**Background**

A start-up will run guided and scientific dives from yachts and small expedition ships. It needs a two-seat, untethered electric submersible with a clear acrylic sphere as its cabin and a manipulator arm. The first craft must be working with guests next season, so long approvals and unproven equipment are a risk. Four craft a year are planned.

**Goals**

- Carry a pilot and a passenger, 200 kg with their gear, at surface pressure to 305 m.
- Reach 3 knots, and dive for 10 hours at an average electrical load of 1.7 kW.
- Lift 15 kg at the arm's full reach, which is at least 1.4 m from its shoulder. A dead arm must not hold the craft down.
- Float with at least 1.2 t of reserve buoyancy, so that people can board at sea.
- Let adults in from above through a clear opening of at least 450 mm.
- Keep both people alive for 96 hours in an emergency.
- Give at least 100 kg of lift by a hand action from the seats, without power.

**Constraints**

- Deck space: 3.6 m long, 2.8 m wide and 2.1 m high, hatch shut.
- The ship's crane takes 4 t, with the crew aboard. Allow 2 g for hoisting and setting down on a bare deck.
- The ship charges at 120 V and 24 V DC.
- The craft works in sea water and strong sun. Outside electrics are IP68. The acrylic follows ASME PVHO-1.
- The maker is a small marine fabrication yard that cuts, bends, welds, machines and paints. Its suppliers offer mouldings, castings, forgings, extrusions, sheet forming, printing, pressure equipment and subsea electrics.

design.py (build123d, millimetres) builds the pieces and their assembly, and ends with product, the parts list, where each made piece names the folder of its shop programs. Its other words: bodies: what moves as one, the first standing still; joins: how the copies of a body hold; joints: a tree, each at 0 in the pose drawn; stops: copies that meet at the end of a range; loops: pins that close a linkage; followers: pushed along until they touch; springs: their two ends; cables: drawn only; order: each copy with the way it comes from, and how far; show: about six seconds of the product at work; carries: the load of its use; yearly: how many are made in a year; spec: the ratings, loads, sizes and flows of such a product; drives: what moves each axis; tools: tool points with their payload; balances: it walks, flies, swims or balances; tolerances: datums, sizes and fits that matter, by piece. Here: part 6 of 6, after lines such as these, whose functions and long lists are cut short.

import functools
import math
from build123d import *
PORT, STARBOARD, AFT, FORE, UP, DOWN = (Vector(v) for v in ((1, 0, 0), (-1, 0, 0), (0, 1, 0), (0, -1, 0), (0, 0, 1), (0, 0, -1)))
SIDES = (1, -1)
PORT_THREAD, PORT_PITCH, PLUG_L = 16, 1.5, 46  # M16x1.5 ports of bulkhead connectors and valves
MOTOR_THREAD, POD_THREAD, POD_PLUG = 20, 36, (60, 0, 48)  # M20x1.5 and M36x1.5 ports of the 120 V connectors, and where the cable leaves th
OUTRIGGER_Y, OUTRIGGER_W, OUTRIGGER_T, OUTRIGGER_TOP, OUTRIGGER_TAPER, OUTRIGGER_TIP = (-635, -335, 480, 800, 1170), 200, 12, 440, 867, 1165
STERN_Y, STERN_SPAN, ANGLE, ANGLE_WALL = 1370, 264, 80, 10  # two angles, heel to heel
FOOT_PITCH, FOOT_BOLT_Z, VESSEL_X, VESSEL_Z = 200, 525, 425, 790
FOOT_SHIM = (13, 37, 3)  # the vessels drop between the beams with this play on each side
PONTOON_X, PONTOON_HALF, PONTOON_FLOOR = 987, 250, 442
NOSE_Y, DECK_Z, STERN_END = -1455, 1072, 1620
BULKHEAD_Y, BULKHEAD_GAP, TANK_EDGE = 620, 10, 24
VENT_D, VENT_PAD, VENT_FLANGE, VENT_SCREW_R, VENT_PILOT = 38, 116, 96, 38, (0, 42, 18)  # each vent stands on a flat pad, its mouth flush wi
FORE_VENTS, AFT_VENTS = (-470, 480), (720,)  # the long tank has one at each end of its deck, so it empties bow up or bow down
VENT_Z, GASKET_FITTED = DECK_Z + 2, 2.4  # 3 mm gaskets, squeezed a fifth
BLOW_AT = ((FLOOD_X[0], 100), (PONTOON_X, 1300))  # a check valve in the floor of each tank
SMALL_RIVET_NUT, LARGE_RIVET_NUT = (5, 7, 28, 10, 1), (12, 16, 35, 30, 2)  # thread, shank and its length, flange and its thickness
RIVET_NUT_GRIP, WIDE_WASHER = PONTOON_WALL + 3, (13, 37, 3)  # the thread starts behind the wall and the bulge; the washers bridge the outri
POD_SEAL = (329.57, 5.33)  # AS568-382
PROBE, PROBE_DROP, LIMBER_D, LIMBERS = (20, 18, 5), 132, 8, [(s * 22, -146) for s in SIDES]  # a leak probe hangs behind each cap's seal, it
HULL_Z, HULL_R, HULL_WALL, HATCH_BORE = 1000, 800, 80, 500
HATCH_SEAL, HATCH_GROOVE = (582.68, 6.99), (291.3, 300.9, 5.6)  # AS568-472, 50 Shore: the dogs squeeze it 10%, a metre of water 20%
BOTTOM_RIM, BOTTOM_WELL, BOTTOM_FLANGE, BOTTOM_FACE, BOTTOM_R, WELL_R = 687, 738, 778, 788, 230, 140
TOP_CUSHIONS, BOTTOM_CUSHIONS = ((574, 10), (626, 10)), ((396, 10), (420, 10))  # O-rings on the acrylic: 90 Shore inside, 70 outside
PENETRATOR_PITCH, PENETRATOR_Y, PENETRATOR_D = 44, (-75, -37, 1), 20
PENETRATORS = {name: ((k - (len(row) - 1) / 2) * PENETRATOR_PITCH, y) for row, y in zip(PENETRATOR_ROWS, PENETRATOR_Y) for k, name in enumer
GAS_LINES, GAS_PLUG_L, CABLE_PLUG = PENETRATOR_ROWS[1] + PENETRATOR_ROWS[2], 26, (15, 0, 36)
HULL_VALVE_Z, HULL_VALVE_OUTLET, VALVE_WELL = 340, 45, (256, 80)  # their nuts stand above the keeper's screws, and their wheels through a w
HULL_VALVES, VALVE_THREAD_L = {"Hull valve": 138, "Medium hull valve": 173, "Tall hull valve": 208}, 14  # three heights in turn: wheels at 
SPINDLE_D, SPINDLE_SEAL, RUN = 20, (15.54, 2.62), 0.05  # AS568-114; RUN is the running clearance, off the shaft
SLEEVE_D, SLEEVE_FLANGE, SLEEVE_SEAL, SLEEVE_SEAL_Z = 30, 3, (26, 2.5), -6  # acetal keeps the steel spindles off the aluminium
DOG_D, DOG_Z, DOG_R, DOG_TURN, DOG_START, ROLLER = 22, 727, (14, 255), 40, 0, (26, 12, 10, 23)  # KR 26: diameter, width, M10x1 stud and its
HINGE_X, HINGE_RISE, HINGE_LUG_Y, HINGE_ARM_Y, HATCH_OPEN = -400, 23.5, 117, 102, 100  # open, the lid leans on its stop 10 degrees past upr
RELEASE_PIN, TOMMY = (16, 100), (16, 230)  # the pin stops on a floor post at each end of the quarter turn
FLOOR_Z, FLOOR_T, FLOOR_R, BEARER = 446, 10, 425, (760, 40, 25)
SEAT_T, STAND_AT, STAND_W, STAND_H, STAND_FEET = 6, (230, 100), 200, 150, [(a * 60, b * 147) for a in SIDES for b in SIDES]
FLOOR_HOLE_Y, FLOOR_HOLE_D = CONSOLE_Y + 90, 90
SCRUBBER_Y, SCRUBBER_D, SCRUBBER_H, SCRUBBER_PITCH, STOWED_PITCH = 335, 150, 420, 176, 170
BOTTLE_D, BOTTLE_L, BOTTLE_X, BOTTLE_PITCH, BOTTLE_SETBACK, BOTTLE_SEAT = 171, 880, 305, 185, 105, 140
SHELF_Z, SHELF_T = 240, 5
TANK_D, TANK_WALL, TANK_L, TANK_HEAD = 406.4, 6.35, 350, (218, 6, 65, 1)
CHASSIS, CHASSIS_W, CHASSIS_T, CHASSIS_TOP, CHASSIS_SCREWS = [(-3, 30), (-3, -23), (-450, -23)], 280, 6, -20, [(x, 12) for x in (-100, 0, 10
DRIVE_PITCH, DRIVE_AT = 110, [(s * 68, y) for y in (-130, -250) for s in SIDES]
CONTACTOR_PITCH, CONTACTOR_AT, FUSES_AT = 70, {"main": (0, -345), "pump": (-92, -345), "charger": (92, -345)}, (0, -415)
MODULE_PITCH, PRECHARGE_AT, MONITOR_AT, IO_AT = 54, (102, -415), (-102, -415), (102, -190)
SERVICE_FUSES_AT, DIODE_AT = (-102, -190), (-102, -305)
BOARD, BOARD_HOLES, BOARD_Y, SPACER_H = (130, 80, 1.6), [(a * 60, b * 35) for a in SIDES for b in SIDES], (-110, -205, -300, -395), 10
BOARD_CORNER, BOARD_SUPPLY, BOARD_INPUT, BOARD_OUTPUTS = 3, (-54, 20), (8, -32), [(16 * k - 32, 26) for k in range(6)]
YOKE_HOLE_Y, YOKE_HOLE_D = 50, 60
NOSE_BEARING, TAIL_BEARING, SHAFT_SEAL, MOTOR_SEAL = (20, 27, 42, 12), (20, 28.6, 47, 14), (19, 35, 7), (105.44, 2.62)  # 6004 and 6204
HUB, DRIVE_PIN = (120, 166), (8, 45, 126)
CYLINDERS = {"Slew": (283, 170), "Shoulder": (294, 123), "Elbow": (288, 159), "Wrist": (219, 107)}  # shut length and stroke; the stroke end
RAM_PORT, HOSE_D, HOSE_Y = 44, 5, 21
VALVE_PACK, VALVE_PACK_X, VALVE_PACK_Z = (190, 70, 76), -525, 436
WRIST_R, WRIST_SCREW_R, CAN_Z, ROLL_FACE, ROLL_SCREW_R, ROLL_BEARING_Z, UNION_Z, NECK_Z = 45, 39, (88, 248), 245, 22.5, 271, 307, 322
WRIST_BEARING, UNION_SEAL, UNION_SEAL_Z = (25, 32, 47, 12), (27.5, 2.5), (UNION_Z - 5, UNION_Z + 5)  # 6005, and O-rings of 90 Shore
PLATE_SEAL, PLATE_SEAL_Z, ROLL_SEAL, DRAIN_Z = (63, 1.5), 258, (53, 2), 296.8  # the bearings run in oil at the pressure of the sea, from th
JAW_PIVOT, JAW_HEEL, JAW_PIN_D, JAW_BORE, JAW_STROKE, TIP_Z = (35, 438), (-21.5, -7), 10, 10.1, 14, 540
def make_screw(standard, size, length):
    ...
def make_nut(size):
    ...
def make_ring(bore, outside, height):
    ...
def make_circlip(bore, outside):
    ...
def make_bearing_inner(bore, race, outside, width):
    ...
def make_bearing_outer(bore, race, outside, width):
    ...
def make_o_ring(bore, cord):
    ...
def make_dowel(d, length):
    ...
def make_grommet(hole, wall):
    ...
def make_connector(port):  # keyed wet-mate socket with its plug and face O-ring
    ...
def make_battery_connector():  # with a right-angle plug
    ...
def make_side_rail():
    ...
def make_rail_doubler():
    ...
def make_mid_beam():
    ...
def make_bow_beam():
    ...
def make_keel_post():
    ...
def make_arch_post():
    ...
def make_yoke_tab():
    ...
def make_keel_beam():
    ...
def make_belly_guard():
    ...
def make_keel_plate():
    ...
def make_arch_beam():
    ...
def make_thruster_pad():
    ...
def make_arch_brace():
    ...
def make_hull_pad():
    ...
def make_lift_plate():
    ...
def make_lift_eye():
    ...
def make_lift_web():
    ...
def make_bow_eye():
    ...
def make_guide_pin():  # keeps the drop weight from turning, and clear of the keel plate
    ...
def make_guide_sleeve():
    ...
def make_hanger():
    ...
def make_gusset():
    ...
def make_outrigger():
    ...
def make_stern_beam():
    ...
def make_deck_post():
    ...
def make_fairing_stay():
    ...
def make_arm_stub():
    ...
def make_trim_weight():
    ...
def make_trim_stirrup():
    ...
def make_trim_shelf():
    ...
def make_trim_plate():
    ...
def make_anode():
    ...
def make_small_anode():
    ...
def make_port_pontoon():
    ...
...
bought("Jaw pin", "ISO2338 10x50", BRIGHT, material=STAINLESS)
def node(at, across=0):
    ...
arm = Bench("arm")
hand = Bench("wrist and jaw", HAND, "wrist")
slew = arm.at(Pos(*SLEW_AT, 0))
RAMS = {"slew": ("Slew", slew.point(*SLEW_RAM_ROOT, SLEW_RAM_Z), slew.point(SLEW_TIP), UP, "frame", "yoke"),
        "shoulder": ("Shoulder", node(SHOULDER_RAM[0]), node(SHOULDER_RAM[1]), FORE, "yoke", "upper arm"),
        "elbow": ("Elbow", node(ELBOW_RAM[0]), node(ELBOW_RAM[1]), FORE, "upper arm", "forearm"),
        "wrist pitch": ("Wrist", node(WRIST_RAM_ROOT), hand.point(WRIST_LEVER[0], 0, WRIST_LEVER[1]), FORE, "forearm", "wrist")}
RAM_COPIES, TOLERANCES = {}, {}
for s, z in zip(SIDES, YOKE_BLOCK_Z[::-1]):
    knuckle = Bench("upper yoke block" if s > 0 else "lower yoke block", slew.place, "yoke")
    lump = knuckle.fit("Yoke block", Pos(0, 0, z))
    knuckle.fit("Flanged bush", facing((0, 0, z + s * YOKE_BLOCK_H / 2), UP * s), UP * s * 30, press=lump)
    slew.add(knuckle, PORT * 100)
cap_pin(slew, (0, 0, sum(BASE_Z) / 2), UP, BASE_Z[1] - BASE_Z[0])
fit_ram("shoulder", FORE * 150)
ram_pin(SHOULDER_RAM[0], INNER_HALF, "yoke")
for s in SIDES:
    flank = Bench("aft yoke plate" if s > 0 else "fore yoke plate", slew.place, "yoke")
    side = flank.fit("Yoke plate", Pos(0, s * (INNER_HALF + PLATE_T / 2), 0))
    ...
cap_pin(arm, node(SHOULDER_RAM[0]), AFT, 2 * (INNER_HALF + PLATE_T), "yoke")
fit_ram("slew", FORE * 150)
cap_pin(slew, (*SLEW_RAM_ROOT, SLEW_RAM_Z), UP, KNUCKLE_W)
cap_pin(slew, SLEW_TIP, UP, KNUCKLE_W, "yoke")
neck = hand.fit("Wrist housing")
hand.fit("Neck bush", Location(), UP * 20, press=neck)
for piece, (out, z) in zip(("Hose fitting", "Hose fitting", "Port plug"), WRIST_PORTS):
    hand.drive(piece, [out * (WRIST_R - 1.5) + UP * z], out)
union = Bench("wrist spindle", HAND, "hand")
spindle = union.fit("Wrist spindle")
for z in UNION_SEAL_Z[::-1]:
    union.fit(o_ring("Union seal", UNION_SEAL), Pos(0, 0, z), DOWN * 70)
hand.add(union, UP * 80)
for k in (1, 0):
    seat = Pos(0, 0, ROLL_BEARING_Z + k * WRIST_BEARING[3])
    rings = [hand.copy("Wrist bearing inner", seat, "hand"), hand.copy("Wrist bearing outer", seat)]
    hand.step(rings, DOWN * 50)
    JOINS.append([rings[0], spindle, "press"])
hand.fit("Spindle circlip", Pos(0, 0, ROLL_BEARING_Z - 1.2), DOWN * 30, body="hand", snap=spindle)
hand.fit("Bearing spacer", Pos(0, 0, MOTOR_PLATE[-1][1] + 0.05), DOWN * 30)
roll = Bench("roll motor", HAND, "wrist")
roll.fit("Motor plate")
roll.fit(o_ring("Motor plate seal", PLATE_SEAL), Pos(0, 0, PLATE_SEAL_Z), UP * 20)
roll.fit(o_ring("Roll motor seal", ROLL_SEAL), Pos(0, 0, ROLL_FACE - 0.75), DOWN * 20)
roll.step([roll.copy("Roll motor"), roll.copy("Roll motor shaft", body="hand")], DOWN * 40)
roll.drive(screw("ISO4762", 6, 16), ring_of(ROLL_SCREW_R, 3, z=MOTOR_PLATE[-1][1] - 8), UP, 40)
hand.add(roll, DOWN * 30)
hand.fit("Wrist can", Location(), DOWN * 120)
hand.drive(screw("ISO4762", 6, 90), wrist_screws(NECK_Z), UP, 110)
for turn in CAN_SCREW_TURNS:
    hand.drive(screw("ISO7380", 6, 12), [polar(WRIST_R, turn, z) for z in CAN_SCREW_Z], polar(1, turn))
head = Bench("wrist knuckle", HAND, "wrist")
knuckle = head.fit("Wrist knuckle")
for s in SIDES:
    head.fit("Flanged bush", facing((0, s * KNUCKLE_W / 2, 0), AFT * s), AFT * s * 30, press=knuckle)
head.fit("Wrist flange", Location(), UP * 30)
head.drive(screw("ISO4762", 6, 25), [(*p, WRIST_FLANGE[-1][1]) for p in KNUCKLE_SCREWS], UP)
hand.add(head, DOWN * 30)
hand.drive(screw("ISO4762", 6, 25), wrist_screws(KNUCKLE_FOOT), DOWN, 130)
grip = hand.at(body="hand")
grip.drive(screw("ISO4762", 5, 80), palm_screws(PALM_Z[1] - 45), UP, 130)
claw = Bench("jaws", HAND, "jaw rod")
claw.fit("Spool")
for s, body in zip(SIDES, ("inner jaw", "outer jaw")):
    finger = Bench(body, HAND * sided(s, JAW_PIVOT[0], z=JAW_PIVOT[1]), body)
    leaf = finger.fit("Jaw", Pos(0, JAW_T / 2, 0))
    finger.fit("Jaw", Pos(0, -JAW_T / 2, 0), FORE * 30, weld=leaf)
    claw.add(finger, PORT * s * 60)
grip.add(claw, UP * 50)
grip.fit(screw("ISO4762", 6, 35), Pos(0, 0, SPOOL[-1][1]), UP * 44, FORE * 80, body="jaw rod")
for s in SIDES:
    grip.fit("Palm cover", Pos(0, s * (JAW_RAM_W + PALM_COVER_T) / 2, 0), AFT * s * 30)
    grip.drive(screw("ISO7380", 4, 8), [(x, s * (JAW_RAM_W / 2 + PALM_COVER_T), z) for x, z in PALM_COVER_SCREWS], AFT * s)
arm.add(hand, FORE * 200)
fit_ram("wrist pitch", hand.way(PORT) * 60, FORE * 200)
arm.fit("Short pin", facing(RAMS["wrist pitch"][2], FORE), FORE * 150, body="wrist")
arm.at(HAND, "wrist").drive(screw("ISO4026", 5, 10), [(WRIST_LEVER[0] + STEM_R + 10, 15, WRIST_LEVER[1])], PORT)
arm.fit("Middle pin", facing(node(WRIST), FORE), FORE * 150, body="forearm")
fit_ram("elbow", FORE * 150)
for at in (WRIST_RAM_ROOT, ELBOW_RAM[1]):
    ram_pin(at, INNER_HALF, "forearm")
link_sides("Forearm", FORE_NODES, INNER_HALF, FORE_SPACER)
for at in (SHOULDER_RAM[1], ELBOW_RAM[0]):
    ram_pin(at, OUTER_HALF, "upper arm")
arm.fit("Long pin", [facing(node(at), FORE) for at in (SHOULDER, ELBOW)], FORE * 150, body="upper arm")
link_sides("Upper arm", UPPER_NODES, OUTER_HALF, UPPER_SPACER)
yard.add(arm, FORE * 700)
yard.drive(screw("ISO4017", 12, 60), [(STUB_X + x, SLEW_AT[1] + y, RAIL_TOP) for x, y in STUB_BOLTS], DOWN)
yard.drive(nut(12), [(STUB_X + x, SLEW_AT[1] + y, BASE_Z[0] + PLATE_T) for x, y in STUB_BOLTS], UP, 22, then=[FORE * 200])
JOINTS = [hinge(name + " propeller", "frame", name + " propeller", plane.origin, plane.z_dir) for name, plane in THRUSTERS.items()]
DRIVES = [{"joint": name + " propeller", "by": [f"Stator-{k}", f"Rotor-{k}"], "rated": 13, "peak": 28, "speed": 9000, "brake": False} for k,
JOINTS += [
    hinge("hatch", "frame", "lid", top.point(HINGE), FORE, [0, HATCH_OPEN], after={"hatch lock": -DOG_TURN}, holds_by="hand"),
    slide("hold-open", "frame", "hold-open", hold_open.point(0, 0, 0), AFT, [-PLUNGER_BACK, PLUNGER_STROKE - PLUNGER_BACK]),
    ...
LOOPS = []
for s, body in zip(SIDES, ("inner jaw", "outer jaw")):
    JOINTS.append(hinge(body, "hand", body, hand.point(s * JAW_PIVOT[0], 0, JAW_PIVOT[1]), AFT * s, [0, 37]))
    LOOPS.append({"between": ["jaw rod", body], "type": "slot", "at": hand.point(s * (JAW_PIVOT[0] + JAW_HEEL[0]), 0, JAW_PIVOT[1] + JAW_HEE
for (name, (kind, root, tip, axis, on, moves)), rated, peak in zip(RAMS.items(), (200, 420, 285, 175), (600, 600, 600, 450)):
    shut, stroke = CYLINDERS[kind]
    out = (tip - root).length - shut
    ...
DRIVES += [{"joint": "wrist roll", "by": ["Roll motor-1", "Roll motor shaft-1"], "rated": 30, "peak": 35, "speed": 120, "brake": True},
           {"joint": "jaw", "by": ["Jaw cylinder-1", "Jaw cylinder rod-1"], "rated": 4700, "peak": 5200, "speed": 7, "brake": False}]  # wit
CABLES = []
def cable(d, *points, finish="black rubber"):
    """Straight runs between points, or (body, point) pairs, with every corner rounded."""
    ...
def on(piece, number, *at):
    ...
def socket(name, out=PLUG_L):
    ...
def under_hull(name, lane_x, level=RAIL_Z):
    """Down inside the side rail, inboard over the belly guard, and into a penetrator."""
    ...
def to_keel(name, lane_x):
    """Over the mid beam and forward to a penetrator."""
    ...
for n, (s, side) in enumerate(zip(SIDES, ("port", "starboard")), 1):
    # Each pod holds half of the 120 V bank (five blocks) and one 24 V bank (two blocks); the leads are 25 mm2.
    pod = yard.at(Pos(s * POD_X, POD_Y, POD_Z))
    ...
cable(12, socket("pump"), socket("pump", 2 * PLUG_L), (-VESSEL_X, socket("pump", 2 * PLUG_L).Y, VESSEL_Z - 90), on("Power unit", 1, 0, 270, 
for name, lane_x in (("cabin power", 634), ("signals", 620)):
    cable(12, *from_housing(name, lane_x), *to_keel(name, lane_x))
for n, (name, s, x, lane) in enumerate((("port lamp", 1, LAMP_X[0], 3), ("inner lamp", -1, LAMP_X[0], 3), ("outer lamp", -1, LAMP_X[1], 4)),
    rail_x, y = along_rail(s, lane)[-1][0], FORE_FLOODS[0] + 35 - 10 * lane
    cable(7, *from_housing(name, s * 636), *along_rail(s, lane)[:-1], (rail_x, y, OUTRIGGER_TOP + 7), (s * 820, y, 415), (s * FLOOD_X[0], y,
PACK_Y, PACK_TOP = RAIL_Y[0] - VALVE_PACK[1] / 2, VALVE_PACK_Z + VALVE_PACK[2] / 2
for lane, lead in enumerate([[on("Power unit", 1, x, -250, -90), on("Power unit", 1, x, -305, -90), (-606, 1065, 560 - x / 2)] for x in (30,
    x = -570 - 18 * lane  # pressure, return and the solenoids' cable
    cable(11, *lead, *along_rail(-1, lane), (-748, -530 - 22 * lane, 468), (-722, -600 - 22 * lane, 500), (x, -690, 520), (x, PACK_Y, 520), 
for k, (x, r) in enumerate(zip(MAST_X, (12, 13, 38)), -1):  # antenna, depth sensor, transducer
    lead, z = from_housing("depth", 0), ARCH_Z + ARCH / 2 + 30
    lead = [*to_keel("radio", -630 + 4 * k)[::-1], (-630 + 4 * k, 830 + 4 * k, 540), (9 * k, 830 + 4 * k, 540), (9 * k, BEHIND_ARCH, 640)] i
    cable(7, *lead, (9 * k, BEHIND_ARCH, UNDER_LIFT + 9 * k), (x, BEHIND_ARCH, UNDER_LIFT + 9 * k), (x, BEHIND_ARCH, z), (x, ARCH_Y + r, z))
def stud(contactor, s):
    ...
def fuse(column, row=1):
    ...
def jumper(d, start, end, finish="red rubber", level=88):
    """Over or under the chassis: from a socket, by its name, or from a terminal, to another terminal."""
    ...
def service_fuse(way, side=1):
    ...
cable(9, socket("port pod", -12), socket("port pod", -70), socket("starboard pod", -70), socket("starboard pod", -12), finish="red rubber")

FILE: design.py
jumper(9, "port pod", stud("main", 1))
jumper(9, stud("main", -1), fuse(-1, -1))
jumper(9, "starboard pod", fuse(-2, -1), "black rubber", 110)
for s, side in zip(SIDES, ("port", "starboard")):
    edge, y, bar = -CHASSIS_W / 2 - 7, -46 + 6 * s, service_fuse(s < 0, -1)
    cable(8, socket(side + " pod", -12), socket(side + " pod", y - 34), *[rack.point(p) for p in ((-85, y, 112), (edge, y, 30), (edge, y, -36), (bar.X, y, -85), (bar.X, bar.Y, -85), bar)], finish="red rubber")
for k, (name, at) in enumerate(zip(THRUSTERS, DRIVE_AT)):
    terminals = Vector(*at, CHASSIS_TOP + 45)
    jumper(8, fuse(math.copysign(2.5 - k // 2, at[0])), terminals + FORE * 30, level=66 + 9 * (k < 2))
    jumper(8, name, terminals + AFT * 10, "orange rubber", 58)
for s, name in zip(SIDES, ("charger", "pump")):
    jumper(7, fuse(3.5 * s), stud(name, -s), level=80)
    jumper(7, name, stud(name, s), "orange rubber")
for s in SIDES:
    jumper(2.5, stud("main", s), Vector(*PRECHARGE_AT, CHASSIS_TOP + 16) + PORT * 10 * s, level=64)
jumper(4, fuse(-3.5, 0), Vector(*MONITOR_AT, CHASSIS_TOP + 45), level=45)
# Signals and 24 V under it
io = Vector(*IO_AT, CHASSIS_TOP - CHASSIS_T - 35)
for k, name in enumerate(("signals", "depth", "tank level")):
    jumper(5, name, io + Vector(12 - 8 * k, 55), "black rubber", -82)
cable(3, on("Leak probe", 5, 7, 0, PROBE[2]), on("Leak probe", 5, 7, 0, 60), rack.point(io + Vector(-12, 55, -25)), rack.point(io + Vector(-12, 55)))
diode = Vector(*DIODE_AT, CHASSIS_TOP - CHASSIS_T - 25)
jumper(7, "service charger", diode + STARBOARD * 10, level=-92)
jumper(7, diode + PORT * 10, service_fuse(6), level=-80)
jumper(6, "cabin power", service_fuse(0), level=-80)
jumper(4, io + FORE * 55, service_fuse(1), level=-95)
for k, at in enumerate([*DRIVE_AT, MONITOR_AT]):  # round the edge of the chassis, to each drive and the monitor
    edge, plug = math.copysign(CHASSIS_W / 2 + 6, at[0]), io + Vector(10, 36 - 16 * k)
    cable(3, *[rack.point(p) for p in (plug, plug + DOWN * 24, (0.8 * edge, at[1] + 25, -80) if edge < 0 else (0.9 * edge, at[1] + 25, -75), (edge, at[1] + 25, -42), (edge, at[1] + 25, 42), (at[0], at[1] + 25, 42), (at[0], at[1] + 25, CHASSIS_TOP + 45))])
for side in ("port", "starboard"):  # to the pods' pilots: the lines of stop button and master switch, of the deck charger, and of the leak probes
    for k, lead in enumerate([[socket(name, -12), socket(name, -65)] for name in ("signals", "service charger")] + [[rack.point(io + Vector(0, 62, z)) for z in (0, -20)]]):
        edge, y = CHASSIS_W / 2 + 6, -31 - 4 * k
        cable(3, *lead, rack.point(edge, y, -42), rack.point(edge, y, 42), rack.point(85, y, 115), socket(side + " pod", y - 34), socket(side + " pod", -12))
for board, lamp in enumerate(("port lamp", "inner lamp", "outer lamp", None), 1):
    supply, command, light, *coils = (on("Switch board", board, *at, BOARD[2]) - rack.place.position for at in (BOARD_SUPPLY, BOARD_INPUT, *BOARD_OUTPUTS))
    jumper(5, supply, service_fuse(board + 1), level=-85)
    jumper(5, io + Vector(-10, 50 - 20 * board), command, "black rubber", -85)
    if lamp:
        jumper(5, lamp, light, "black rubber", -80)
        for plug in coils[:3 if board == 3 else 4]:
            jumper(2.5, "solenoids", plug, "black rubber", -70)
for k, (coil, (x, y)) in enumerate(zip(coils, CONTACTOR_AT.values()), 1):  # the last board has no wet load
    cable(2.5, *[rack.point(p) for p in (coil, coil + DOWN * 28, (CHASSIS_W / 2 - 10, y - 33, -60), (CHASSIS_W / 2 + 8, y - 33, -36), (CHASSIS_W / 2 + 8, y - 33, 4 * k), (x + 30, y - 33, 4 * k), (x + 14, y - 23, 4 * k))])

# Gas: each of the four banks has its own line, at bottle pressure, to a stop valve on the hull. From the ballast panel go a blow line and a vent pilot for each side.
VALVE_Z = SHELF_Z + BOTTLE_RISE + BOTTLE_L - BOTTLE_D / 2 + 45
for s, side, bank in zip(SIDES, ("port", "starboard"), ("reserve", "main")):
    pair_x, outlets, finish = (BOTTLE_X, (-1, 1), "copper") if s > 0 else (BOTTLE_X - BOTTLE_PITCH, (0, 1), BRIGHT)  # two oxygen bottles are linked to port, two air bottles to starboard
    cable(6, (s * (pair_x + 14), BOTTLE_Y, VALVE_Z), (s * (pair_x + BOTTLE_PITCH - 14), BOTTLE_Y, VALVE_Z), finish=finish)
    for k, (gas, finish) in enumerate((("air", BRIGHT), ("oxygen", "copper"))):
        x, y, z, lane_x = s * (BOTTLE_X + outlets[k] * BOTTLE_PITCH), BOTTLE_Y - 50, VALVE_Z + 12 * k, s * (602 + 8 * k)
        cable(6, (x, BOTTLE_Y - 14, z), (x, y, z), (lane_x, y, z), (lane_x, y, 520), *to_keel(f"{bank} {gas}", lane_x), finish=finish)
    x, z, lane_x = s * PONTOON_X, VENT_Z + GASKET_FITTED + VENT_PILOT[2], s * 644
    cable(6, (x, FORE_VENTS[1] + VENT_PILOT[1], z), (x, AFT_VENTS[0] - VENT_PILOT[1], z))
    cable(6, (x, FORE_VENTS[0] + VENT_PILOT[1], z), (x, FORE_VENTS[0] + 90, z), *[(x + s * 95, y, DECK_Z - 4) for y in (FORE_VENTS[0] + 220, BULKHEAD_Y - 50)], (x, BULKHEAD_Y, z))
    cable(6, *[(u, BULKHEAD_Y, v) for u, v in ((x, z), (x, 700), (s * 800, 372), (lane_x, 372))], *under_hull(side + " vent pilot", lane_x, 372))  # down between the two tanks
    lane_x = s * 586
    for (x, y), approach in zip(BLOW_AT, (under_hull(side + " blow", lane_x, 340)[:1], [(lane_x, 1080, 340), (lane_x, 1080, 520), *to_keel(side + " blow", lane_x)])):
        cable(6, (s * (x - 11), y, OUTRIGGER_TOP - 12), (s * 810, y, OUTRIGGER_TOP - 12), (s * 750, y, 340), (lane_x, y, 340), *approach)
# One pilot opens the variable tank's vent and sea valve to flood it; the blow line opens the sea valve alone. Water passes only the sea valve's regulator, a litre
# in 6 seconds, and the screen shows the level. With neither line on, the tank is shut both ways and keeps its water. Its air goes overboard, never through the cabin.
TANK_PORTS = [Vector(0, STERN_Y - 24, VESSEL_Z + s * (TANK_D / 2 + 30)) for s in SIDES]
cable(6, TANK_PORTS[0] + PORT * 4, (4, 1062, TANK_PORTS[0].Z), (610, 1062, TANK_PORTS[0].Z), (610, 1062, 520), *to_keel("tank blow", 594))
cable(6, TANK_PORTS[0] - PORT * 4, (-4, 1062, TANK_PORTS[0].Z), (-594, 1062, TANK_PORTS[0].Z), (-594, 1062, 520), *to_keel("tank pilot", -594))
for s, tee in zip(SIDES, ((610, 1062, 560), (-594, 1020, 520))):
    cable(6, TANK_PORTS[1] + PORT * 4 * s, TANK_PORTS[1] + Vector(4 * s, -50), (s * 135, 1285, 575), (s * 135, 1145, 550), (s * 594, 1145, 540), tee)
lead = [on("Level probe", 1, 0, y, 22) for y in (24, 190)]
cable(7, *lead, socket("tank level", 2 * PLUG_L + 14) + STARBOARD * 150, socket("tank level", 2 * PLUG_L + 14), socket("tank level"))

# Cabin: from the hull valves under the floor and up the console. The sea line feeds the depth gauge and the regulator, and takes the pilots' spent air.
for name, (x, y) in PENETRATORS.items():
    lane_x, z = x / 3.15, HULL_VALVE_Z + HULL_VALVE_OUTLET
    if name in GAS_LINES:
        riser = [(x, y - 53, z)] * (y == PENETRATOR_Y[2]) + [(lane_x, -105, z), (lane_x, FLOOR_HOLE_Y, z)]
        outlet = Vector(x, y, z) + (Vector(riser[0]) - Vector(x, y, z)).normalized() * 9
        ends = [on("Oxygen panel", 1, lane_x / 3, 0, -run) for run in (35, 0)] if "oxygen" in name else [on("Ballast panel", 1, lane_x, 0, -run) for run in (90, 0)]
        cable(6, outlet, *riser, (lane_x, FLOOR_HOLE_Y, 590), *ends, finish="copper" if "oxygen" in name else BRIGHT)
    else:
        lead = [(x, y, HULL_Z - BOTTOM_WELL + 30), (x, y, 348), (lane_x, FLOOR_HOLE_Y - 22, 348), (lane_x, FLOOR_HOLE_Y - 22, FLOOR_Z + 80)]
        breaker = [on("Breaker panel", 1, lane_x - 7, 0, -run) for run in (40, 0)]
        cable(10, *lead, *(breaker if name == "cabin power" else [on("Controller", 1, lane_x, 70, 80)]))
        if name == "signals":  # the master switch's pair
            cable(4, lead[-1], (breaker[0].X + 6, *lead[-1][1:]), breaker[0] + PORT * 6, breaker[1])
cable(6, on("Breaker panel", 1, 0, -10, 0), on("Breaker panel", 1, 0, -10, -25), on("Controller", 1, 34, 60, 90), finish="red rubber")
cable(5, on("Touch screen", 1, 0, 0, 0), on("Touch screen", 1, 0, 0, -40), on("Controller", 1, 0, -55, 160), on("Controller", 1, 0, -55, 110))
for s, piece, under in zip(SIDES, ("Joystick", "Stop button"), (0, -45)):
    cable(5, on(piece, 1, 0, 0, under), on(piece, 1, 0, 0, under - 25), on("Controller", 1, s * 60, 20, 245), on("Controller", 1, s * 60, 20, 75), on("Controller", 1, s * 34, 20, 75))
cable(5, on("Scrubber", 1, 0, -SCRUBBER_D / 2, 20), (0, 220, FLOOR_Z + 20), (-55, 175, FLOOR_Z + 4), (-55, -200, FLOOR_Z + 4), on("Controller", 1, -25, 70, 15))
PACK_FACE = STOWED_PITCH / 2 - 8
cable(5, on("Emergency battery", 1, -PACK_FACE, 80, 12), (55, 180, FLOOR_Z + 4), (55, -200, FLOOR_Z + 4), on("Controller", 1, 25, 70, 15), finish="red rubber")
for n, s in enumerate(SIDES, 1):
    cable(5, on("Emergency battery", n, -s * PACK_FACE, 92, 50), (s * 6, STAND_AT[1] + 92, FLOOR_Z + 50), on("Scrubber", 1, s * 6, -SCRUBBER_D / 2, 50), finish="red rubber")

# Arm hoses: under the fairing, round the slew pin and between the cheeks, one of each pair on either side of the cylinders
HOSE_WAY = [("yoke", (-300, 588)), ("yoke", (-235, 592)), ("yoke", (-186, 626)), ("upper arm", (-140, 675)), ("upper arm", (-20, 697)), ("upper arm", (150, 850)),
            ("forearm", (256, 910)), ("forearm", (315, 880)), ("forearm", (370, 745)), ("forearm", (470, 690)), ("forearm", (625, 655))]
for k, name in enumerate([*RAMS, "wrist roll", "jaw"]):
    for s in SIDES:  # the first hose of the jaw is the drain of the wrist
        x, lift, y = VALVE_PACK_X + 9 * k + 41, 5.5 * (k - 3), 4 * s - 914
        lead = [(x, PACK_Y - 8 * s, PACK_TOP - VALVE_PACK[2]), (x, PACK_Y - 8 * s, 368 + 3 * s), (x, y, 368 + 3 * s), (-378 + lift, y, 460)]
        arm_way = [(-378 + lift, y, 588 + lift), (-362 + 3 * s, -975 + 3 * s, 588 + lift)] + [(body, node((u, z + lift), s * HOSE_Y if j else 14 + 3 * s)) for j, (body, (u, z)) in enumerate(HOSE_WAY)]
        if name in RAMS:
            piece, _, number = RAM_COPIES[name][0].rpartition("-")
            along = RAM_PORT if s < 0 else CYLINDERS[RAMS[name][0]][0] - RAM_PORT
            port = on(piece, int(number), 0, -s * HOSE_Y, along)
            run = [(-378 + lift, y, port.Z), (-400, -975, port.Z)] if name == "slew" else arm_way[:2 + {"shoulder": (4, 2), "elbow": (5, 4), "wrist pitch": (9, 9)}[name][s < 0]]
            last = Vector(run[-1] if name == "slew" else run[-1][1])
            cable(HOSE_D, *lead, *run, (name + " barrel", port + (last - port).normalized() * 6))
        else:
            to_union = [(-85, 0, UNION_Z), (-7.5 - WRIST_R, 0, UNION_Z)] if s < 0 else [(-55, 75, DRAIN_Z), (0, 75, DRAIN_Z), (0, WRIST_R + 7.5, DRAIN_Z)]
            ends = [(-70, 8 * s, 80), (-60, 8 * s, 260), *to_union] if name == "jaw" else [(-75, 5 * s, CAN_Z[0] + 28), (0, 5 * s, CAN_Z[0] + 28), (0, 5 * s, ROLL_FACE - 105)]
            cable(HOSE_D, *lead, *arm_way, *[("wrist", hand.point(p)) for p in [(-48 - lift, 8 * s, -10)] + ends])

def copies(name, piece):
    return [place * piece for place in AT[name]]


if __name__ == "__main__":
    assembly = Compound(children=[
        *copies("Bow beam", make_bow_beam()),  # Bow beam
        *copies("Side rail", make_side_rail()),  # Side rail
        *copies("Mid beam", make_mid_beam()),  # Mid beam
        *copies("Rail doubler", make_rail_doubler()),  # Rail doubler
        *copies("Keel post", make_keel_post()),  # Keel post
        *copies("Keel beam", make_keel_beam()),  # Keel beam
        *copies("Keel plate", make_keel_plate()),  # Keel plate
        *copies("Guide pin", make_guide_pin()),  # Guide pin
        *copies("Guide sleeve", make_guide_sleeve()),  # Guide sleeve
        *copies("Gusset", make_gusset()),  # Gusset
        *copies("Outrigger", make_outrigger()),  # Outrigger
        *copies("Hanger", make_hanger()),  # Hanger
        *copies("Bottle rack", make_bottle_rack()),  # Bottle rack
        *copies("Arch post", make_arch_post()),  # Arch post
        *copies("Yoke tab", make_yoke_tab()),  # Yoke tab
        *copies("Arch brace", make_arch_brace()),  # Arch brace
        *copies("Arch beam", make_arch_beam()),  # Arch beam
        *copies("Lift plate", make_lift_plate()),  # Lift plate
        *copies("Lift eye", make_lift_eye()),  # Lift eye
        *copies("Lift web", make_lift_web()),  # Lift web
        *copies("Bow eye", make_bow_eye()),  # Bow eye
        *copies("Trim stirrup", make_trim_stirrup()),  # Trim stirrup
        *copies("Trim shelf", make_trim_shelf()),  # Trim shelf
        *copies("Thruster pad", make_thruster_pad()),  # Thruster pad
        *copies("Stern beam", make_stern_beam()),  # Stern beam
        *copies("Deck post", make_deck_post()),  # Deck post
        *copies("Fairing stay", make_fairing_stay()),  # Fairing stay
        *copies("Arm stub", make_arm_stub()),  # Arm stub
        *copies("Hull pad", make_hull_pad()),  # Hull pad
        *copies("Anode", make_anode()),  # Anode
        *copies("Small anode", make_small_anode()),  # Small anode
        *copies("Cap screw M8x35 A4", make_screw("ISO4762", 8, 35)),  # Cap screw M8x35 A4
        *copies("Port pontoon", make_port_pontoon()),  # Port pontoon
        *copies("Aft pontoon", make_aft_pontoon()),  # Aft pontoon
        *copies("Small rivet nut", make_rivet_nut(*SMALL_RIVET_NUT)),  # Small rivet nut
        *copies("Lamp gasket", make_lamp_gasket()),  # Lamp gasket
        *copies("Lamp", make_lamp()),  # Lamp
        *copies("Lamp lens", make_lamp_lens()),  # Lamp lens
        *copies("Button screw M5x30 A4", make_screw("ISO7380", 5, 30)),  # Button screw M5x30 A4
        *copies("Cover washer", make_cover_washer()),  # Cover washer
        *copies("Lamp cover", make_lamp_cover()),  # Lamp cover
        *copies("Rivet nut", make_rivet_nut(*LARGE_RIVET_NUT)),  # Rivet nut
        *copies("Wide washer", make_ring(*WIDE_WASHER)),  # Wide washer
        *copies("Open rivet nut", make_open_rivet_nut()),  # Open rivet nut
        *copies("Blow valve", make_blow_valve()),  # Blow valve
        *copies("Vent gasket", make_vent_gasket()),  # Vent gasket
        *copies("Vent valve", make_vent_valve()),  # Vent valve
        *copies("Starboard pontoon", make_starboard_pontoon()),  # Starboard pontoon
        *copies("Pod tube", make_pod_tube()),  # Pod tube
        *copies("Skid rail", make_skid_rail()),  # Skid rail
        *copies("Pod bracket", make_pod_bracket()),  # Pod bracket
        *copies("Pod hoop", make_pod_hoop()),  # Pod hoop
        *copies("Pod collar", make_pod_collar()),  # Pod collar
        *copies("Tray sill", make_tray_sill()),  # Tray sill
        *copies("Slide bed", make_slide_bed()),  # Slide bed
        *copies("Skid shoe", make_skid_shoe()),  # Skid shoe
        *copies("Countersunk screw M10x60 A4", make_screw("ISO10642", 10, 60)),  # Countersunk screw M10x60 A4
        *copies("Battery tray", make_battery_tray()),  # Battery tray
        *copies("Tray end", make_tray_end()),  # Tray end
        *copies("Tray liner", make_tray_liner()),  # Tray liner
        *copies("Battery", make_battery()),  # Battery
        *copies("Battery pad", make_battery_pad()),  # Battery pad
        *copies("24 V fuse", make_battery_fuse()),  # 24 V fuse
        *copies("120 V fuse", make_battery_fuse()),  # 120 V fuse
        *copies("Contactor", make_contactor()),  # Contactor
        *copies("Cap screw M5x12 A4", make_screw("ISO4762", 5, 12)),  # Cap screw M5x12 A4
        *copies("Battery bar", make_battery_bar()),  # Battery bar
        *copies("Cap screw M6x25 A4", make_screw("ISO4762", 6, 25)),  # Cap screw M6x25 A4
        *copies("Cap screw M6x16 A4", make_screw("ISO4762", 6, 16)),  # Cap screw M6x16 A4
        *copies("Cap collar", make_cap_collar()),  # Cap collar
        *copies("Aft pod dome", make_aft_pod_dome()),  # Aft pod dome
        *copies("Battery connector", make_battery_connector()),  # Battery connector
        *copies("Pod seal", make_o_ring(*POD_SEAL)),  # Pod seal
        *copies("Pod band", make_pod_band()),  # Pod band
        *copies("Cap screw M6x30 A4", make_screw("ISO4762", 6, 30)),  # Cap screw M6x30 A4
        *copies("Pod dome", make_pod_dome()),  # Pod dome
        *copies("Relief valve", make_relief_valve()),  # Relief valve
        *copies("Leak probe", make_leak_probe()),  # Leak probe
        *copies("Cap screw M4x12 A4", make_screw("ISO4762", 4, 12)),  # Cap screw M4x12 A4
        *copies("Bolt M16x45 A4", make_screw("ISO4017", 16, 45)),  # Bolt M16x45 A4
        *copies("Lock nut M16 A4", make_nut(16)),  # Lock nut M16 A4
        *copies("Trim weight", make_trim_weight()),  # Trim weight
        *copies("Trim plate", make_trim_plate()),  # Trim plate
        *copies("Stud M16x470 A4", make_screw("ROD", 16, 470)),  # Stud M16x470 A4
        *copies("Stud M16x370 A4", make_screw("ROD", 16, 370)),  # Stud M16x370 A4
        *copies("Bottom plate", make_bottom_plate()),  # Bottom plate
        *copies("Spindle sleeve", make_spindle_sleeve()),  # Spindle sleeve
        *copies("Sleeve seal", make_o_ring(*SLEEVE_SEAL)),  # Sleeve seal
        *copies("Gas penetrator", make_gas_penetrator()),  # Gas penetrator
        *copies("Cable penetrator", make_cable_penetrator()),  # Cable penetrator
        *copies("Penetrator nut", make_penetrator_nut()),  # Penetrator nut
        *copies("Hull valve", make_hull_valve(HULL_VALVES["Hull valve"])),  # Hull valve
        *copies("Medium hull valve", make_hull_valve(HULL_VALVES["Medium hull valve"])),  # Medium hull valve
        *copies("Tall hull valve", make_hull_valve(HULL_VALVES["Tall hull valve"])),  # Tall hull valve
        *copies("Lower hemisphere", make_lower_hemisphere()),  # Lower hemisphere
        *copies("Bottom gasket", make_bottom_gasket()),  # Bottom gasket
        *copies("Bottom outer seal", make_o_ring(*BOTTOM_CUSHIONS[1])),  # Bottom outer seal
        *copies("Bottom cushion ring", make_o_ring(*BOTTOM_CUSHIONS[0])),  # Bottom cushion ring
        *copies("Bottom keeper", make_bottom_keeper()),  # Bottom keeper
        *copies("Cap screw M8x30 A4", make_screw("ISO4762", 8, 30)),  # Cap screw M8x30 A4
        *copies("Cap screw M8x25 A4", make_screw("ISO4762", 8, 25)),  # Cap screw M8x25 A4
        *copies("Hatch seat", make_hatch_seat()),  # Hatch seat
        *copies("Hinge plate", make_hinge_plate()),  # Hinge plate
        *copies("Hinge lug", make_hinge_lug()),  # Hinge lug
        *copies("Cap screw M8x20 A4", make_screw("ISO4762", 8, 20)),  # Cap screw M8x20 A4
        *copies("Detent", make_detent()),  # Detent
        *copies("Detent ball", make_detent_ball()),  # Detent ball
        *copies("Upper hemisphere", make_upper_hemisphere()),  # Upper hemisphere
        *copies("Top gasket", make_top_gasket()),  # Top gasket
        *copies("Top outer seal", make_o_ring(*TOP_CUSHIONS[1])),  # Top outer seal
        *copies("Top cushion ring", make_o_ring(*TOP_CUSHIONS[0])),  # Top cushion ring
        *copies("Top keeper", make_top_keeper()),  # Top keeper
        *copies("Countersunk screw M12x35 A4", make_screw("ISO10642", 12, 35)),  # Countersunk screw M12x35 A4
        *copies("Belly guard", make_belly_guard()),  # Belly guard
        *copies("Button screw M6x12 A4", make_screw("ISO7380", 6, 12)),  # Button screw M6x12 A4
        *copies("Drop weight", make_drop_weight()),  # Drop weight
        *copies("Drop weight sole", make_drop_weight_sole()),  # Drop weight sole
        *copies("Release shaft", make_release_shaft()),  # Release shaft
        *copies("Release bar", make_release_bar()),  # Release bar
        *copies("Release pad", make_release_pad()),  # Release pad

        *copies("Spindle seal", make_o_ring(*SPINDLE_SEAL)),  # Spindle seal
        *copies("Thrust washer", make_thrust_washer()),  # Thrust washer
        *copies("Release column", make_release_column()),  # Release column
        *copies("Release pin", make_dowel(*RELEASE_PIN)),  # Release pin
        *copies("Cap screw M10x45 A4", make_screw("ISO4762", 10, 45)),  # Cap screw M10x45 A4
        *copies("Floor post", make_floor_post()),  # Floor post
        *copies("Floor bearer", make_floor_bearer()),  # Floor bearer
        *copies("Floor half", make_floor_half()),  # Floor half
        *copies("Cap screw M12x200 A4", make_screw("ISO4762", 12, 200)),  # Cap screw M12x200 A4
        *copies("Floor grommet", make_grommet(FLOOR_HOLE_D, FLOOR_T)),  # Floor grommet
        *copies("Release guide", make_release_guide()),  # Release guide
        *copies("Steady sleeve", make_steady_sleeve()),  # Steady sleeve
        *copies("Cap screw M6x50 A4", make_screw("ISO4762", 6, 50)),  # Cap screw M6x50 A4
        *copies("Plunger", make_plunger()),  # Plunger
        *copies("Plunger pin", make_plunger_pin()),  # Plunger pin
        *copies("Scrubber", make_scrubber()),  # Scrubber
        *copies("Cap screw M5x10 A4", make_screw("ISO4762", 5, 10)),  # Cap screw M5x10 A4
        *copies("Controller", make_controller()),  # Controller
        *copies("Emergency battery", make_emergency_battery()),  # Emergency battery
        *copies("Console panel", make_console_panel()),  # Console panel
        *copies("Stop button", make_stop_button()),  # Stop button
        *copies("Stop button nut", make_stop_button_nut()),  # Stop button nut
        *copies("Console side", make_console_side()),  # Console side
        *copies("Ballast panel", make_ballast_panel()),  # Ballast panel
        *copies("Joystick", make_joystick()),  # Joystick
        *copies("Gas monitor", make_gas_monitor()),  # Gas monitor
        *copies("Breaker panel", make_breaker_panel()),  # Breaker panel
        *copies("Oxygen panel", make_oxygen_panel()),  # Oxygen panel
        *copies("Button screw M6x16 A4", make_screw("ISO7380", 6, 16)),  # Button screw M6x16 A4
        *copies("Touch screen", make_touch_screen()),  # Touch screen
        *copies("Seat stand", make_seat_stand()),  # Seat stand
        *copies("Emergency kit", make_emergency_kit()),  # Emergency kit
        *copies("Seat pan", make_seat_pan()),  # Seat pan
        *copies("Seat back", make_seat_back()),  # Seat back
        *copies("Reserve absorbent", make_reserve_absorbent()),  # Reserve absorbent
        *copies("Seat cushion", make_seat_cushion()),  # Seat cushion
        *copies("Back cushion", make_back_cushion()),  # Back cushion
        *copies("Release stem", make_release_stem()),  # Release stem
        *copies("Release handle", make_release_handle()),  # Release handle
        *copies("Set screw M8x12 A4", make_screw("ISO4026", 8, 12)),  # Set screw M8x12 A4
        *copies("Air bottle", make_gas_bottle()),  # Air bottle
        *copies("Oxygen bottle", make_gas_bottle()),  # Oxygen bottle
        *copies("Bottle yoke", make_bottle_yoke()),  # Bottle yoke
        *copies("Bottle ring", make_bottle_ring()),  # Bottle ring
        *copies("Bottle strap", make_bottle_strap()),  # Bottle strap
        *copies("Cap screw M8x16 A4", make_screw("ISO4762", 8, 16)),  # Cap screw M8x16 A4
        *copies("Button screw M8x16 A4", make_screw("ISO7380", 8, 16)),  # Button screw M8x16 A4
        *copies("Yoke grommet", make_grommet(YOKE_HOLE_D, SHELF_T)),  # Yoke grommet
        *copies("Tank shell", make_tank_shell()),  # Tank shell
        *copies("Tank head", make_tank_head()),  # Tank head
        *copies("Tank foot", make_tank_foot()),  # Tank foot
        *copies("Tank boss", make_tank_boss()),  # Tank boss
        *copies("Tank vent", make_tank_vent()),  # Tank vent
        *copies("Level probe", make_level_probe()),  # Level probe
        *copies("Tank valve", make_tank_valve()),  # Tank valve
        *copies("Housing tube", make_housing_tube()),  # Housing tube
        *copies("Housing end", make_housing_end()),  # Housing end
        *copies("Housing foot", make_housing_foot()),  # Housing foot
        *copies("Housing lid", make_housing_lid()),  # Housing lid
        *copies("Motor connector", make_connector(MOTOR_THREAD)),  # Motor connector
        *copies("Supply connector", make_connector(MOTOR_THREAD)),  # Supply connector
        *copies("Charge connector", make_connector(MOTOR_THREAD)),  # Charge connector
        *copies("Signal connector", make_connector(PORT_THREAD)),  # Signal connector
        *copies("Lamp connector", make_connector(PORT_THREAD)),  # Lamp connector
        *copies("Chassis", make_chassis()),  # Chassis
        *copies("Motor drive", make_motor_drive()),  # Motor drive
        *copies("Cap screw M5x8 A4", make_screw("ISO4762", 5, 8)),  # Cap screw M5x8 A4
        *copies("Fuse block", make_fuse_block()),  # Fuse block
        *copies("Precharge resistor", make_precharge_resistor()),  # Precharge resistor
        *copies("Earth monitor", make_earth_monitor()),  # Earth monitor
        *copies("IO module", make_io_module()),  # IO module
        *copies("Service fuse block", make_service_fuse_block()),  # Service fuse block
        *copies("Charge diode", make_charge_diode()),  # Charge diode
        *copies("Board spacer", make_board_spacer()),  # Board spacer
        *copies("Switch board", make_switch_board()),  # Switch board
        *copies("Cap screw M3x6 A4", make_screw("ISO4762", 3, 6)),  # Cap screw M3x6 A4
        *copies("Power unit", make_power_unit()),  # Power unit
        *copies("Foot shim", make_ring(*FOOT_SHIM)),  # Foot shim
        *copies("Bolt M12x45 A4", make_screw("ISO4017", 12, 45)),  # Bolt M12x45 A4
        *copies("Lock nut M12 A4", make_nut(12)),  # Lock nut M12 A4
        *copies("Stud M10x260 A4", make_screw("ROD", 10, 260)),  # Stud M10x260 A4
        *copies("Buoyancy block", make_buoyancy_block()),  # Buoyancy block
        *copies("Block washer", make_block_washer()),  # Block washer
        *copies("Lock nut M10 A4", make_nut(10)),  # Lock nut M10 A4
        *copies("Antenna", make_antenna()),  # Antenna
        *copies("Depth sensor", make_depth_sensor()),  # Depth sensor
        *copies("Transducer", make_transducer()),  # Transducer
        *copies("Beacon", make_beacon()),  # Beacon
        *copies("Tail cap", make_tail_cap()),  # Tail cap
        *copies("Thruster shaft", make_thruster_shaft()),  # Thruster shaft
        *copies("Bearing retainer", make_bearing_retainer()),  # Bearing retainer
        *copies("Tail bearing inner", make_bearing_inner(*TAIL_BEARING)),  # Tail bearing inner
        *copies("Tail bearing outer", make_bearing_outer(*TAIL_BEARING)),  # Tail bearing outer
        *copies("Shaft circlip", make_circlip(19, 25)),  # Shaft circlip
        *copies("Cap screw M4x10 A4", make_screw("ISO4762", 4, 10)),  # Cap screw M4x10 A4
        *copies("Rotor", make_rotor()),  # Rotor
        *copies("Nose bearing inner", make_bearing_inner(*NOSE_BEARING)),  # Nose bearing inner
        *copies("Nose bearing outer", make_bearing_outer(*NOSE_BEARING)),  # Nose bearing outer
        *copies("Shaft seal", make_ring(*SHAFT_SEAL)),  # Shaft seal
        *copies("Motor seal", make_o_ring(*MOTOR_SEAL)),  # Motor seal
        *copies("Motor housing", make_motor_housing()),  # Motor housing
        *copies("Stator", make_stator()),  # Stator
        *copies("Nose cap", make_nose_cap()),  # Nose cap
        *copies("Preload washer", make_ring(35, 41.8, 1)),  # Preload washer
        *copies("Oil compensator", make_oil_compensator()),  # Oil compensator
        *copies("Cap screw M5x20 A4", make_screw("ISO4762", 5, 20)),  # Cap screw M5x20 A4
        *copies("Drive pin", make_dowel(*DRIVE_PIN[:2])),  # Drive pin
        *copies("Duct", make_duct()),  # Duct
        *copies("Duct sleeve", make_duct_sleeve()),  # Duct sleeve
        *copies("Cap screw M5x30 A4", make_screw("ISO4762", 5, 30)),  # Cap screw M5x30 A4
        *copies("Left propeller", make_left_propeller()),  # Left propeller
        *copies("Pin washer", make_pin_washer()),  # Pin washer
        *copies("Thruster clamp", make_thruster_clamp()),  # Thruster clamp
        *copies("Cap screw M10x180 A4", make_screw("ISO4762", 10, 180)),  # Cap screw M10x180 A4
        *copies("Right propeller", make_right_propeller()),  # Right propeller
        *copies("Hatch lid", make_hatch_lid()),  # Hatch lid
        *copies("Equalising valve", make_equalising_valve()),  # Equalising valve
        *copies("Cabin relief valve", make_cabin_relief_valve()),  # Cabin relief valve
        *copies("Grab handle", make_grab_handle()),  # Grab handle
        *copies("Hinge leaf", make_hinge_leaf()),  # Hinge leaf
        *copies("Hinge arm", make_hinge_arm()),  # Hinge arm
        *copies("Spring bar", make_spring_bar()),  # Spring bar
        *copies("Spring anchor", make_spring_anchor()),  # Spring anchor
        *copies("Flanged bush", make_flanged_bush()),  # Flanged bush
        *copies("Lock spindle", make_lock_spindle()),  # Lock spindle
        *copies("Hatch dog", make_hatch_dog()),  # Hatch dog
        *copies("Dog roller", make_dog_roller()),  # Dog roller
        *copies("Hatch spring", make_hatch_spring()),  # Hatch spring
        *copies("Spring arbor", make_spring_arbor()),  # Spring arbor
        *copies("Hatch seal", make_o_ring(*HATCH_SEAL)),  # Hatch seal
        *copies("Dog catch", make_dog_catch()),  # Dog catch
        *copies("Cap screw M6x40 A4", make_screw("ISO4762", 6, 40)),  # Cap screw M6x40 A4
        *copies("Lock handle", make_lock_handle()),  # Lock handle
        *copies("Hinge pin", make_hinge_pin()),  # Hinge pin
        *copies("Rack hood", make_rack_hood()),  # Rack hood
        *copies("Rack rib", make_rack_rib()),  # Rack rib
        *copies("Rack rail", make_rack_rail()),  # Rack rail
        *copies("Valve pack", make_valve_pack()),  # Valve pack
        *copies("Cap screw M8x80 A4", make_screw("ISO4762", 8, 80)),  # Cap screw M8x80 A4
        *copies("Bow fairing", make_bow_fairing()),  # Bow fairing
        *copies("Deck buoyancy block", make_deck_buoyancy_block()),  # Deck buoyancy block
        *copies("Aft deck", make_aft_deck()),  # Aft deck
        *copies("Button screw M8x20 A4", make_screw("ISO7380", 8, 20)),  # Button screw M8x20 A4
        *copies("Base back", make_base_back()),  # Base back
        *copies("Base lug", make_base_lug()),  # Base lug
        *copies("Base bottom", make_base_bottom()),  # Base bottom
        *copies("Base top", make_base_top()),  # Base top
        *copies("Base web", make_base_web()),  # Base web
        *copies("Yoke block", make_yoke_block()),  # Yoke block
        *copies("Slew pin", make_slew_pin()),  # Slew pin
        *copies("Shoulder cylinder", make_cylinder(*CYLINDERS["Shoulder"])),  # Shoulder cylinder
        *copies("Shoulder cylinder rod", make_cylinder_rod(*CYLINDERS["Shoulder"])),  # Shoulder cylinder rod
        *copies("Middle pin", make_middle_pin()),  # Middle pin
        *copies("Short sleeve", make_short_sleeve()),  # Short sleeve
        *copies("Yoke plate", make_yoke_plate()),  # Yoke plate
        *copies("Button screw M8x25 A4", make_screw("ISO7380", 8, 25)),  # Button screw M8x25 A4
        *copies("Slew lug", make_slew_lug()),  # Slew lug
        *copies("Slew cylinder", make_cylinder(*CYLINDERS["Slew"])),  # Slew cylinder
        *copies("Slew cylinder rod", make_cylinder_rod(*CYLINDERS["Slew"])),  # Slew cylinder rod
        *copies("Short pin", make_short_pin()),  # Short pin
        *copies("Wrist housing", make_wrist_housing()),  # Wrist housing
        *copies("Neck bush", make_neck_bush()),  # Neck bush
        *copies("Hose fitting", make_hose_fitting()),  # Hose fitting
        *copies("Port plug", make_port_plug()),  # Port plug
        *copies("Wrist spindle", make_wrist_spindle()),  # Wrist spindle
        *copies("Union seal", make_o_ring(*UNION_SEAL)),  # Union seal
        *copies("Wrist bearing inner", make_bearing_inner(*WRIST_BEARING)),  # Wrist bearing inner
        *copies("Wrist bearing outer", make_bearing_outer(*WRIST_BEARING)),  # Wrist bearing outer
        *copies("Spindle circlip", make_circlip(23.9, 30)),  # Spindle circlip
        *copies("Bearing spacer", make_bearing_spacer()),  # Bearing spacer
        *copies("Motor plate", make_motor_plate()),  # Motor plate
        *copies("Motor plate seal", make_o_ring(*PLATE_SEAL)),  # Motor plate seal
        *copies("Roll motor seal", make_o_ring(*ROLL_SEAL)),  # Roll motor seal
        *copies("Roll motor", make_roll_motor()),  # Roll motor
        *copies("Roll motor shaft", make_roll_motor_shaft()),  # Roll motor shaft
        *copies("Wrist can", make_wrist_can()),  # Wrist can
        *copies("Cap screw M6x90 A4", make_screw("ISO4762", 6, 90)),  # Cap screw M6x90 A4
        *copies("Wrist knuckle", make_wrist_knuckle()),  # Wrist knuckle
        *copies("Wrist flange", make_wrist_flange()),  # Wrist flange
        *copies("Jaw cylinder", make_jaw_cylinder()),  # Jaw cylinder
        *copies("Jaw cylinder rod", make_jaw_cylinder_rod()),  # Jaw cylinder rod
        *copies("Palm", make_palm()),  # Palm
        *copies("Cap screw M5x80 A4", make_screw("ISO4762", 5, 80)),  # Cap screw M5x80 A4
        *copies("Spool", make_spool()),  # Spool
        *copies("Jaw", make_jaw()),  # Jaw
        *copies("Jaw pin", make_dowel(10, 50)),  # Jaw pin
        *copies("Cap screw M6x35 A4", make_screw("ISO4762", 6, 35)),  # Cap screw M6x35 A4
        *copies("Palm cover", make_palm_cover()),  # Palm cover
        *copies("Button screw M4x8 A4", make_screw("ISO7380", 4, 8)),  # Button screw M4x8 A4
        *copies("Wrist cylinder", make_cylinder(*CYLINDERS["Wrist"])),  # Wrist cylinder
        *copies("Wrist cylinder rod", make_cylinder_rod(*CYLINDERS["Wrist"])),  # Wrist cylinder rod
        *copies("Set screw M5x10 A4", make_screw("ISO4026", 5, 10)),  # Set screw M5x10 A4
        *copies("Elbow cylinder", make_cylinder(*CYLINDERS["Elbow"])),  # Elbow cylinder
        *copies("Elbow cylinder rod", make_cylinder_rod(*CYLINDERS["Elbow"])),  # Elbow cylinder rod
        *copies("Forearm spacer", make_forearm_spacer()),  # Forearm spacer
        *copies("Forearm cheek", make_forearm_cheek()),  # Forearm cheek
        *copies("Forearm truss", make_forearm_truss()),  # Forearm truss
        *copies("Long pin", make_long_pin()),  # Long pin
        *copies("Long sleeve", make_long_sleeve()),  # Long sleeve
        *copies("Upper arm spacer", make_upper_arm_spacer()),  # Upper arm spacer
        *copies("Upper arm cheek", make_upper_arm_cheek()),  # Upper arm cheek
        *copies("Upper arm truss", make_upper_arm_truss()),  # Upper arm truss
        *copies("Bolt M12x60 A4", make_screw("ISO4017", 12, 60)),  # Bolt M12x60 A4
    ])

product = {
    "name": "Crewed acrylic dome submersible with manipulator arm",
    "yearly": 4,

    "pieces": PIECES,
    "bodies": BODIES,
    "joins": JOINS,
    "tolerances": TOLERANCES,
    "joints": JOINTS,
    "loops": LOOPS,
    "drives": DRIVES,
    "stops": [{"joint": "hatch", "at": 0, "between": ["Hatch lid-1", "Hatch seat-1"]}, {"joint": "hatch", "at": HATCH_OPEN, "between": ["Hinge arm-1", "Hinge plate-1"]},
              {"joint": "hatch lock", "at": 0, "between": ["Dog roller-1", "Dog catch-1"]},
              {"joint": "release", "at": 0, "between": ["Release pin-1", "Floor post-3"]}, {"joint": "release", "at": 90, "between": ["Release pin-1", "Floor post-1"]}],
    "followers": [{"joint": "detent", "between": ["Detent ball-1", "Dog roller-1"], "toward": -1}, {"joint": "hold-open", "between": ["Plunger pin-2", "Hinge arm-1"], "toward": -1}],
    "springs": [{"copy": "Hatch spring-1", "from": ["frame", balance.point(spring_tips()[0])], "to": ["lid", balance.point(spring_tips()[1])]}],
    "tools": [{"on": "Jaw-1", "at": hand.point(0, 0, TIP_Z - 10), "payload_kg": 15}],
    # Rails: 120 V 100 A, unearthed, from ten blocks in series, by a 100 A fuse and an isolating contactor in each pod and a 28 mm cable (4 x 25 mm2 and pilots),
    # to the main contactor with its precharge resistor and on to the fuse block. From there one fused pair runs to each motor drive (17 A, 40 A peak; 12 mm cables
    # with the Hall leads), and by a contactor each to the pump (9 A) and the charger's socket (25 A), which is dead unless charging. The earth monitor watches the rail.
    # 24 V 40 A from two banks of two blocks, each by a 40 A fuse and an isolating contactor in its pod, to the service fuse block: 25 A to each of three switch boards,
    # 5 A to the fourth, 2 A to the IO module and 15 A to the cabin, where a two-pole 5 A breaker comes before all else. The master switch beside it holds both 24 V
    # contactors, hard-wired from the banks through the pilots (2 A fuses in the coil leads): off, the 24 V ends inside the pods.
    # The 24 V deck charger (30 A, 7 hours) has a socket of its own, behind a diode and a 40 A fuse; its pilots hold the contactors even when the banks are flat.
    # The boards switch the plus side, with a fuse in each channel. Three drive a lamp each (6.3 A, fuse 10 A, 7 mm cables) and the eleven arm solenoids (0.8 A, fuse 2 A,
    # 11 mm cable); the fourth drives only the coils of the main, pump and charger contactors, so no wet fault stops the thrusters.
    # The controller reads joystick and screen (5 mm leads). By CAN, through the signal penetrator, it commands the drives and the IO module, which works the boards
    # and reads depth sensor, tank level, earth monitor and five leak probes. Antenna and transducer (7 mm cables) come in by the radio penetrator.
    # The stop button breaks the coils of both pod contactors, hard-wired through the signal cable and the pilots: the 120 V then ends inside the pods.
    # Two emergency batteries (24 V, 768 Wh) run the scrubber fan (5 W) by a lead of its own for 96 hours, with 280 Wh left for the controller's radio and telephone.
    "cables": CABLES,
    "order": yard.steps,
    "balances": True,  # it swims; on deck it stands on its skids
    "carries": [{"on": ["Seat cushion-1", "Seat cushion-2"], "newtons": 2000}],
    "show": [
        {"move": {"port vertran propeller": 1080, "starboard vertran propeller": -1080, "port main propeller": 1080, "starboard main propeller": -1080}, "seconds": 1.5, "steady": True},
        {"move": {"slew": 75, "shoulder": 15, "elbow": 30, "wrist pitch": 20, "jaw": JAW_STROKE}, "seconds": 1.5},
        {"move": {"shoulder": -22, "elbow": 35, "wrist pitch": 25, "wrist roll": 180}, "seconds": 1},
        {"move": {"jaw": 0}, "seconds": 0.5},
        {"move": {"slew": 0, "shoulder": 0, "elbow": 0, "wrist pitch": 0, "wrist roll": 0}, "seconds": 1.5},
        {"move": {"hatch lock": -DOG_TURN}, "seconds": 0.5},
        {"move": {"hatch": HATCH_OPEN}, "seconds": 1},
    ],
    "spec": {"size": [3200, 2500, 1850], "grams": 3100000, "depth_m": 305, "volts": 120, "watts": 1700, "run_hours": 10, "ip": 68, "use": "sea water, outdoor"},
}
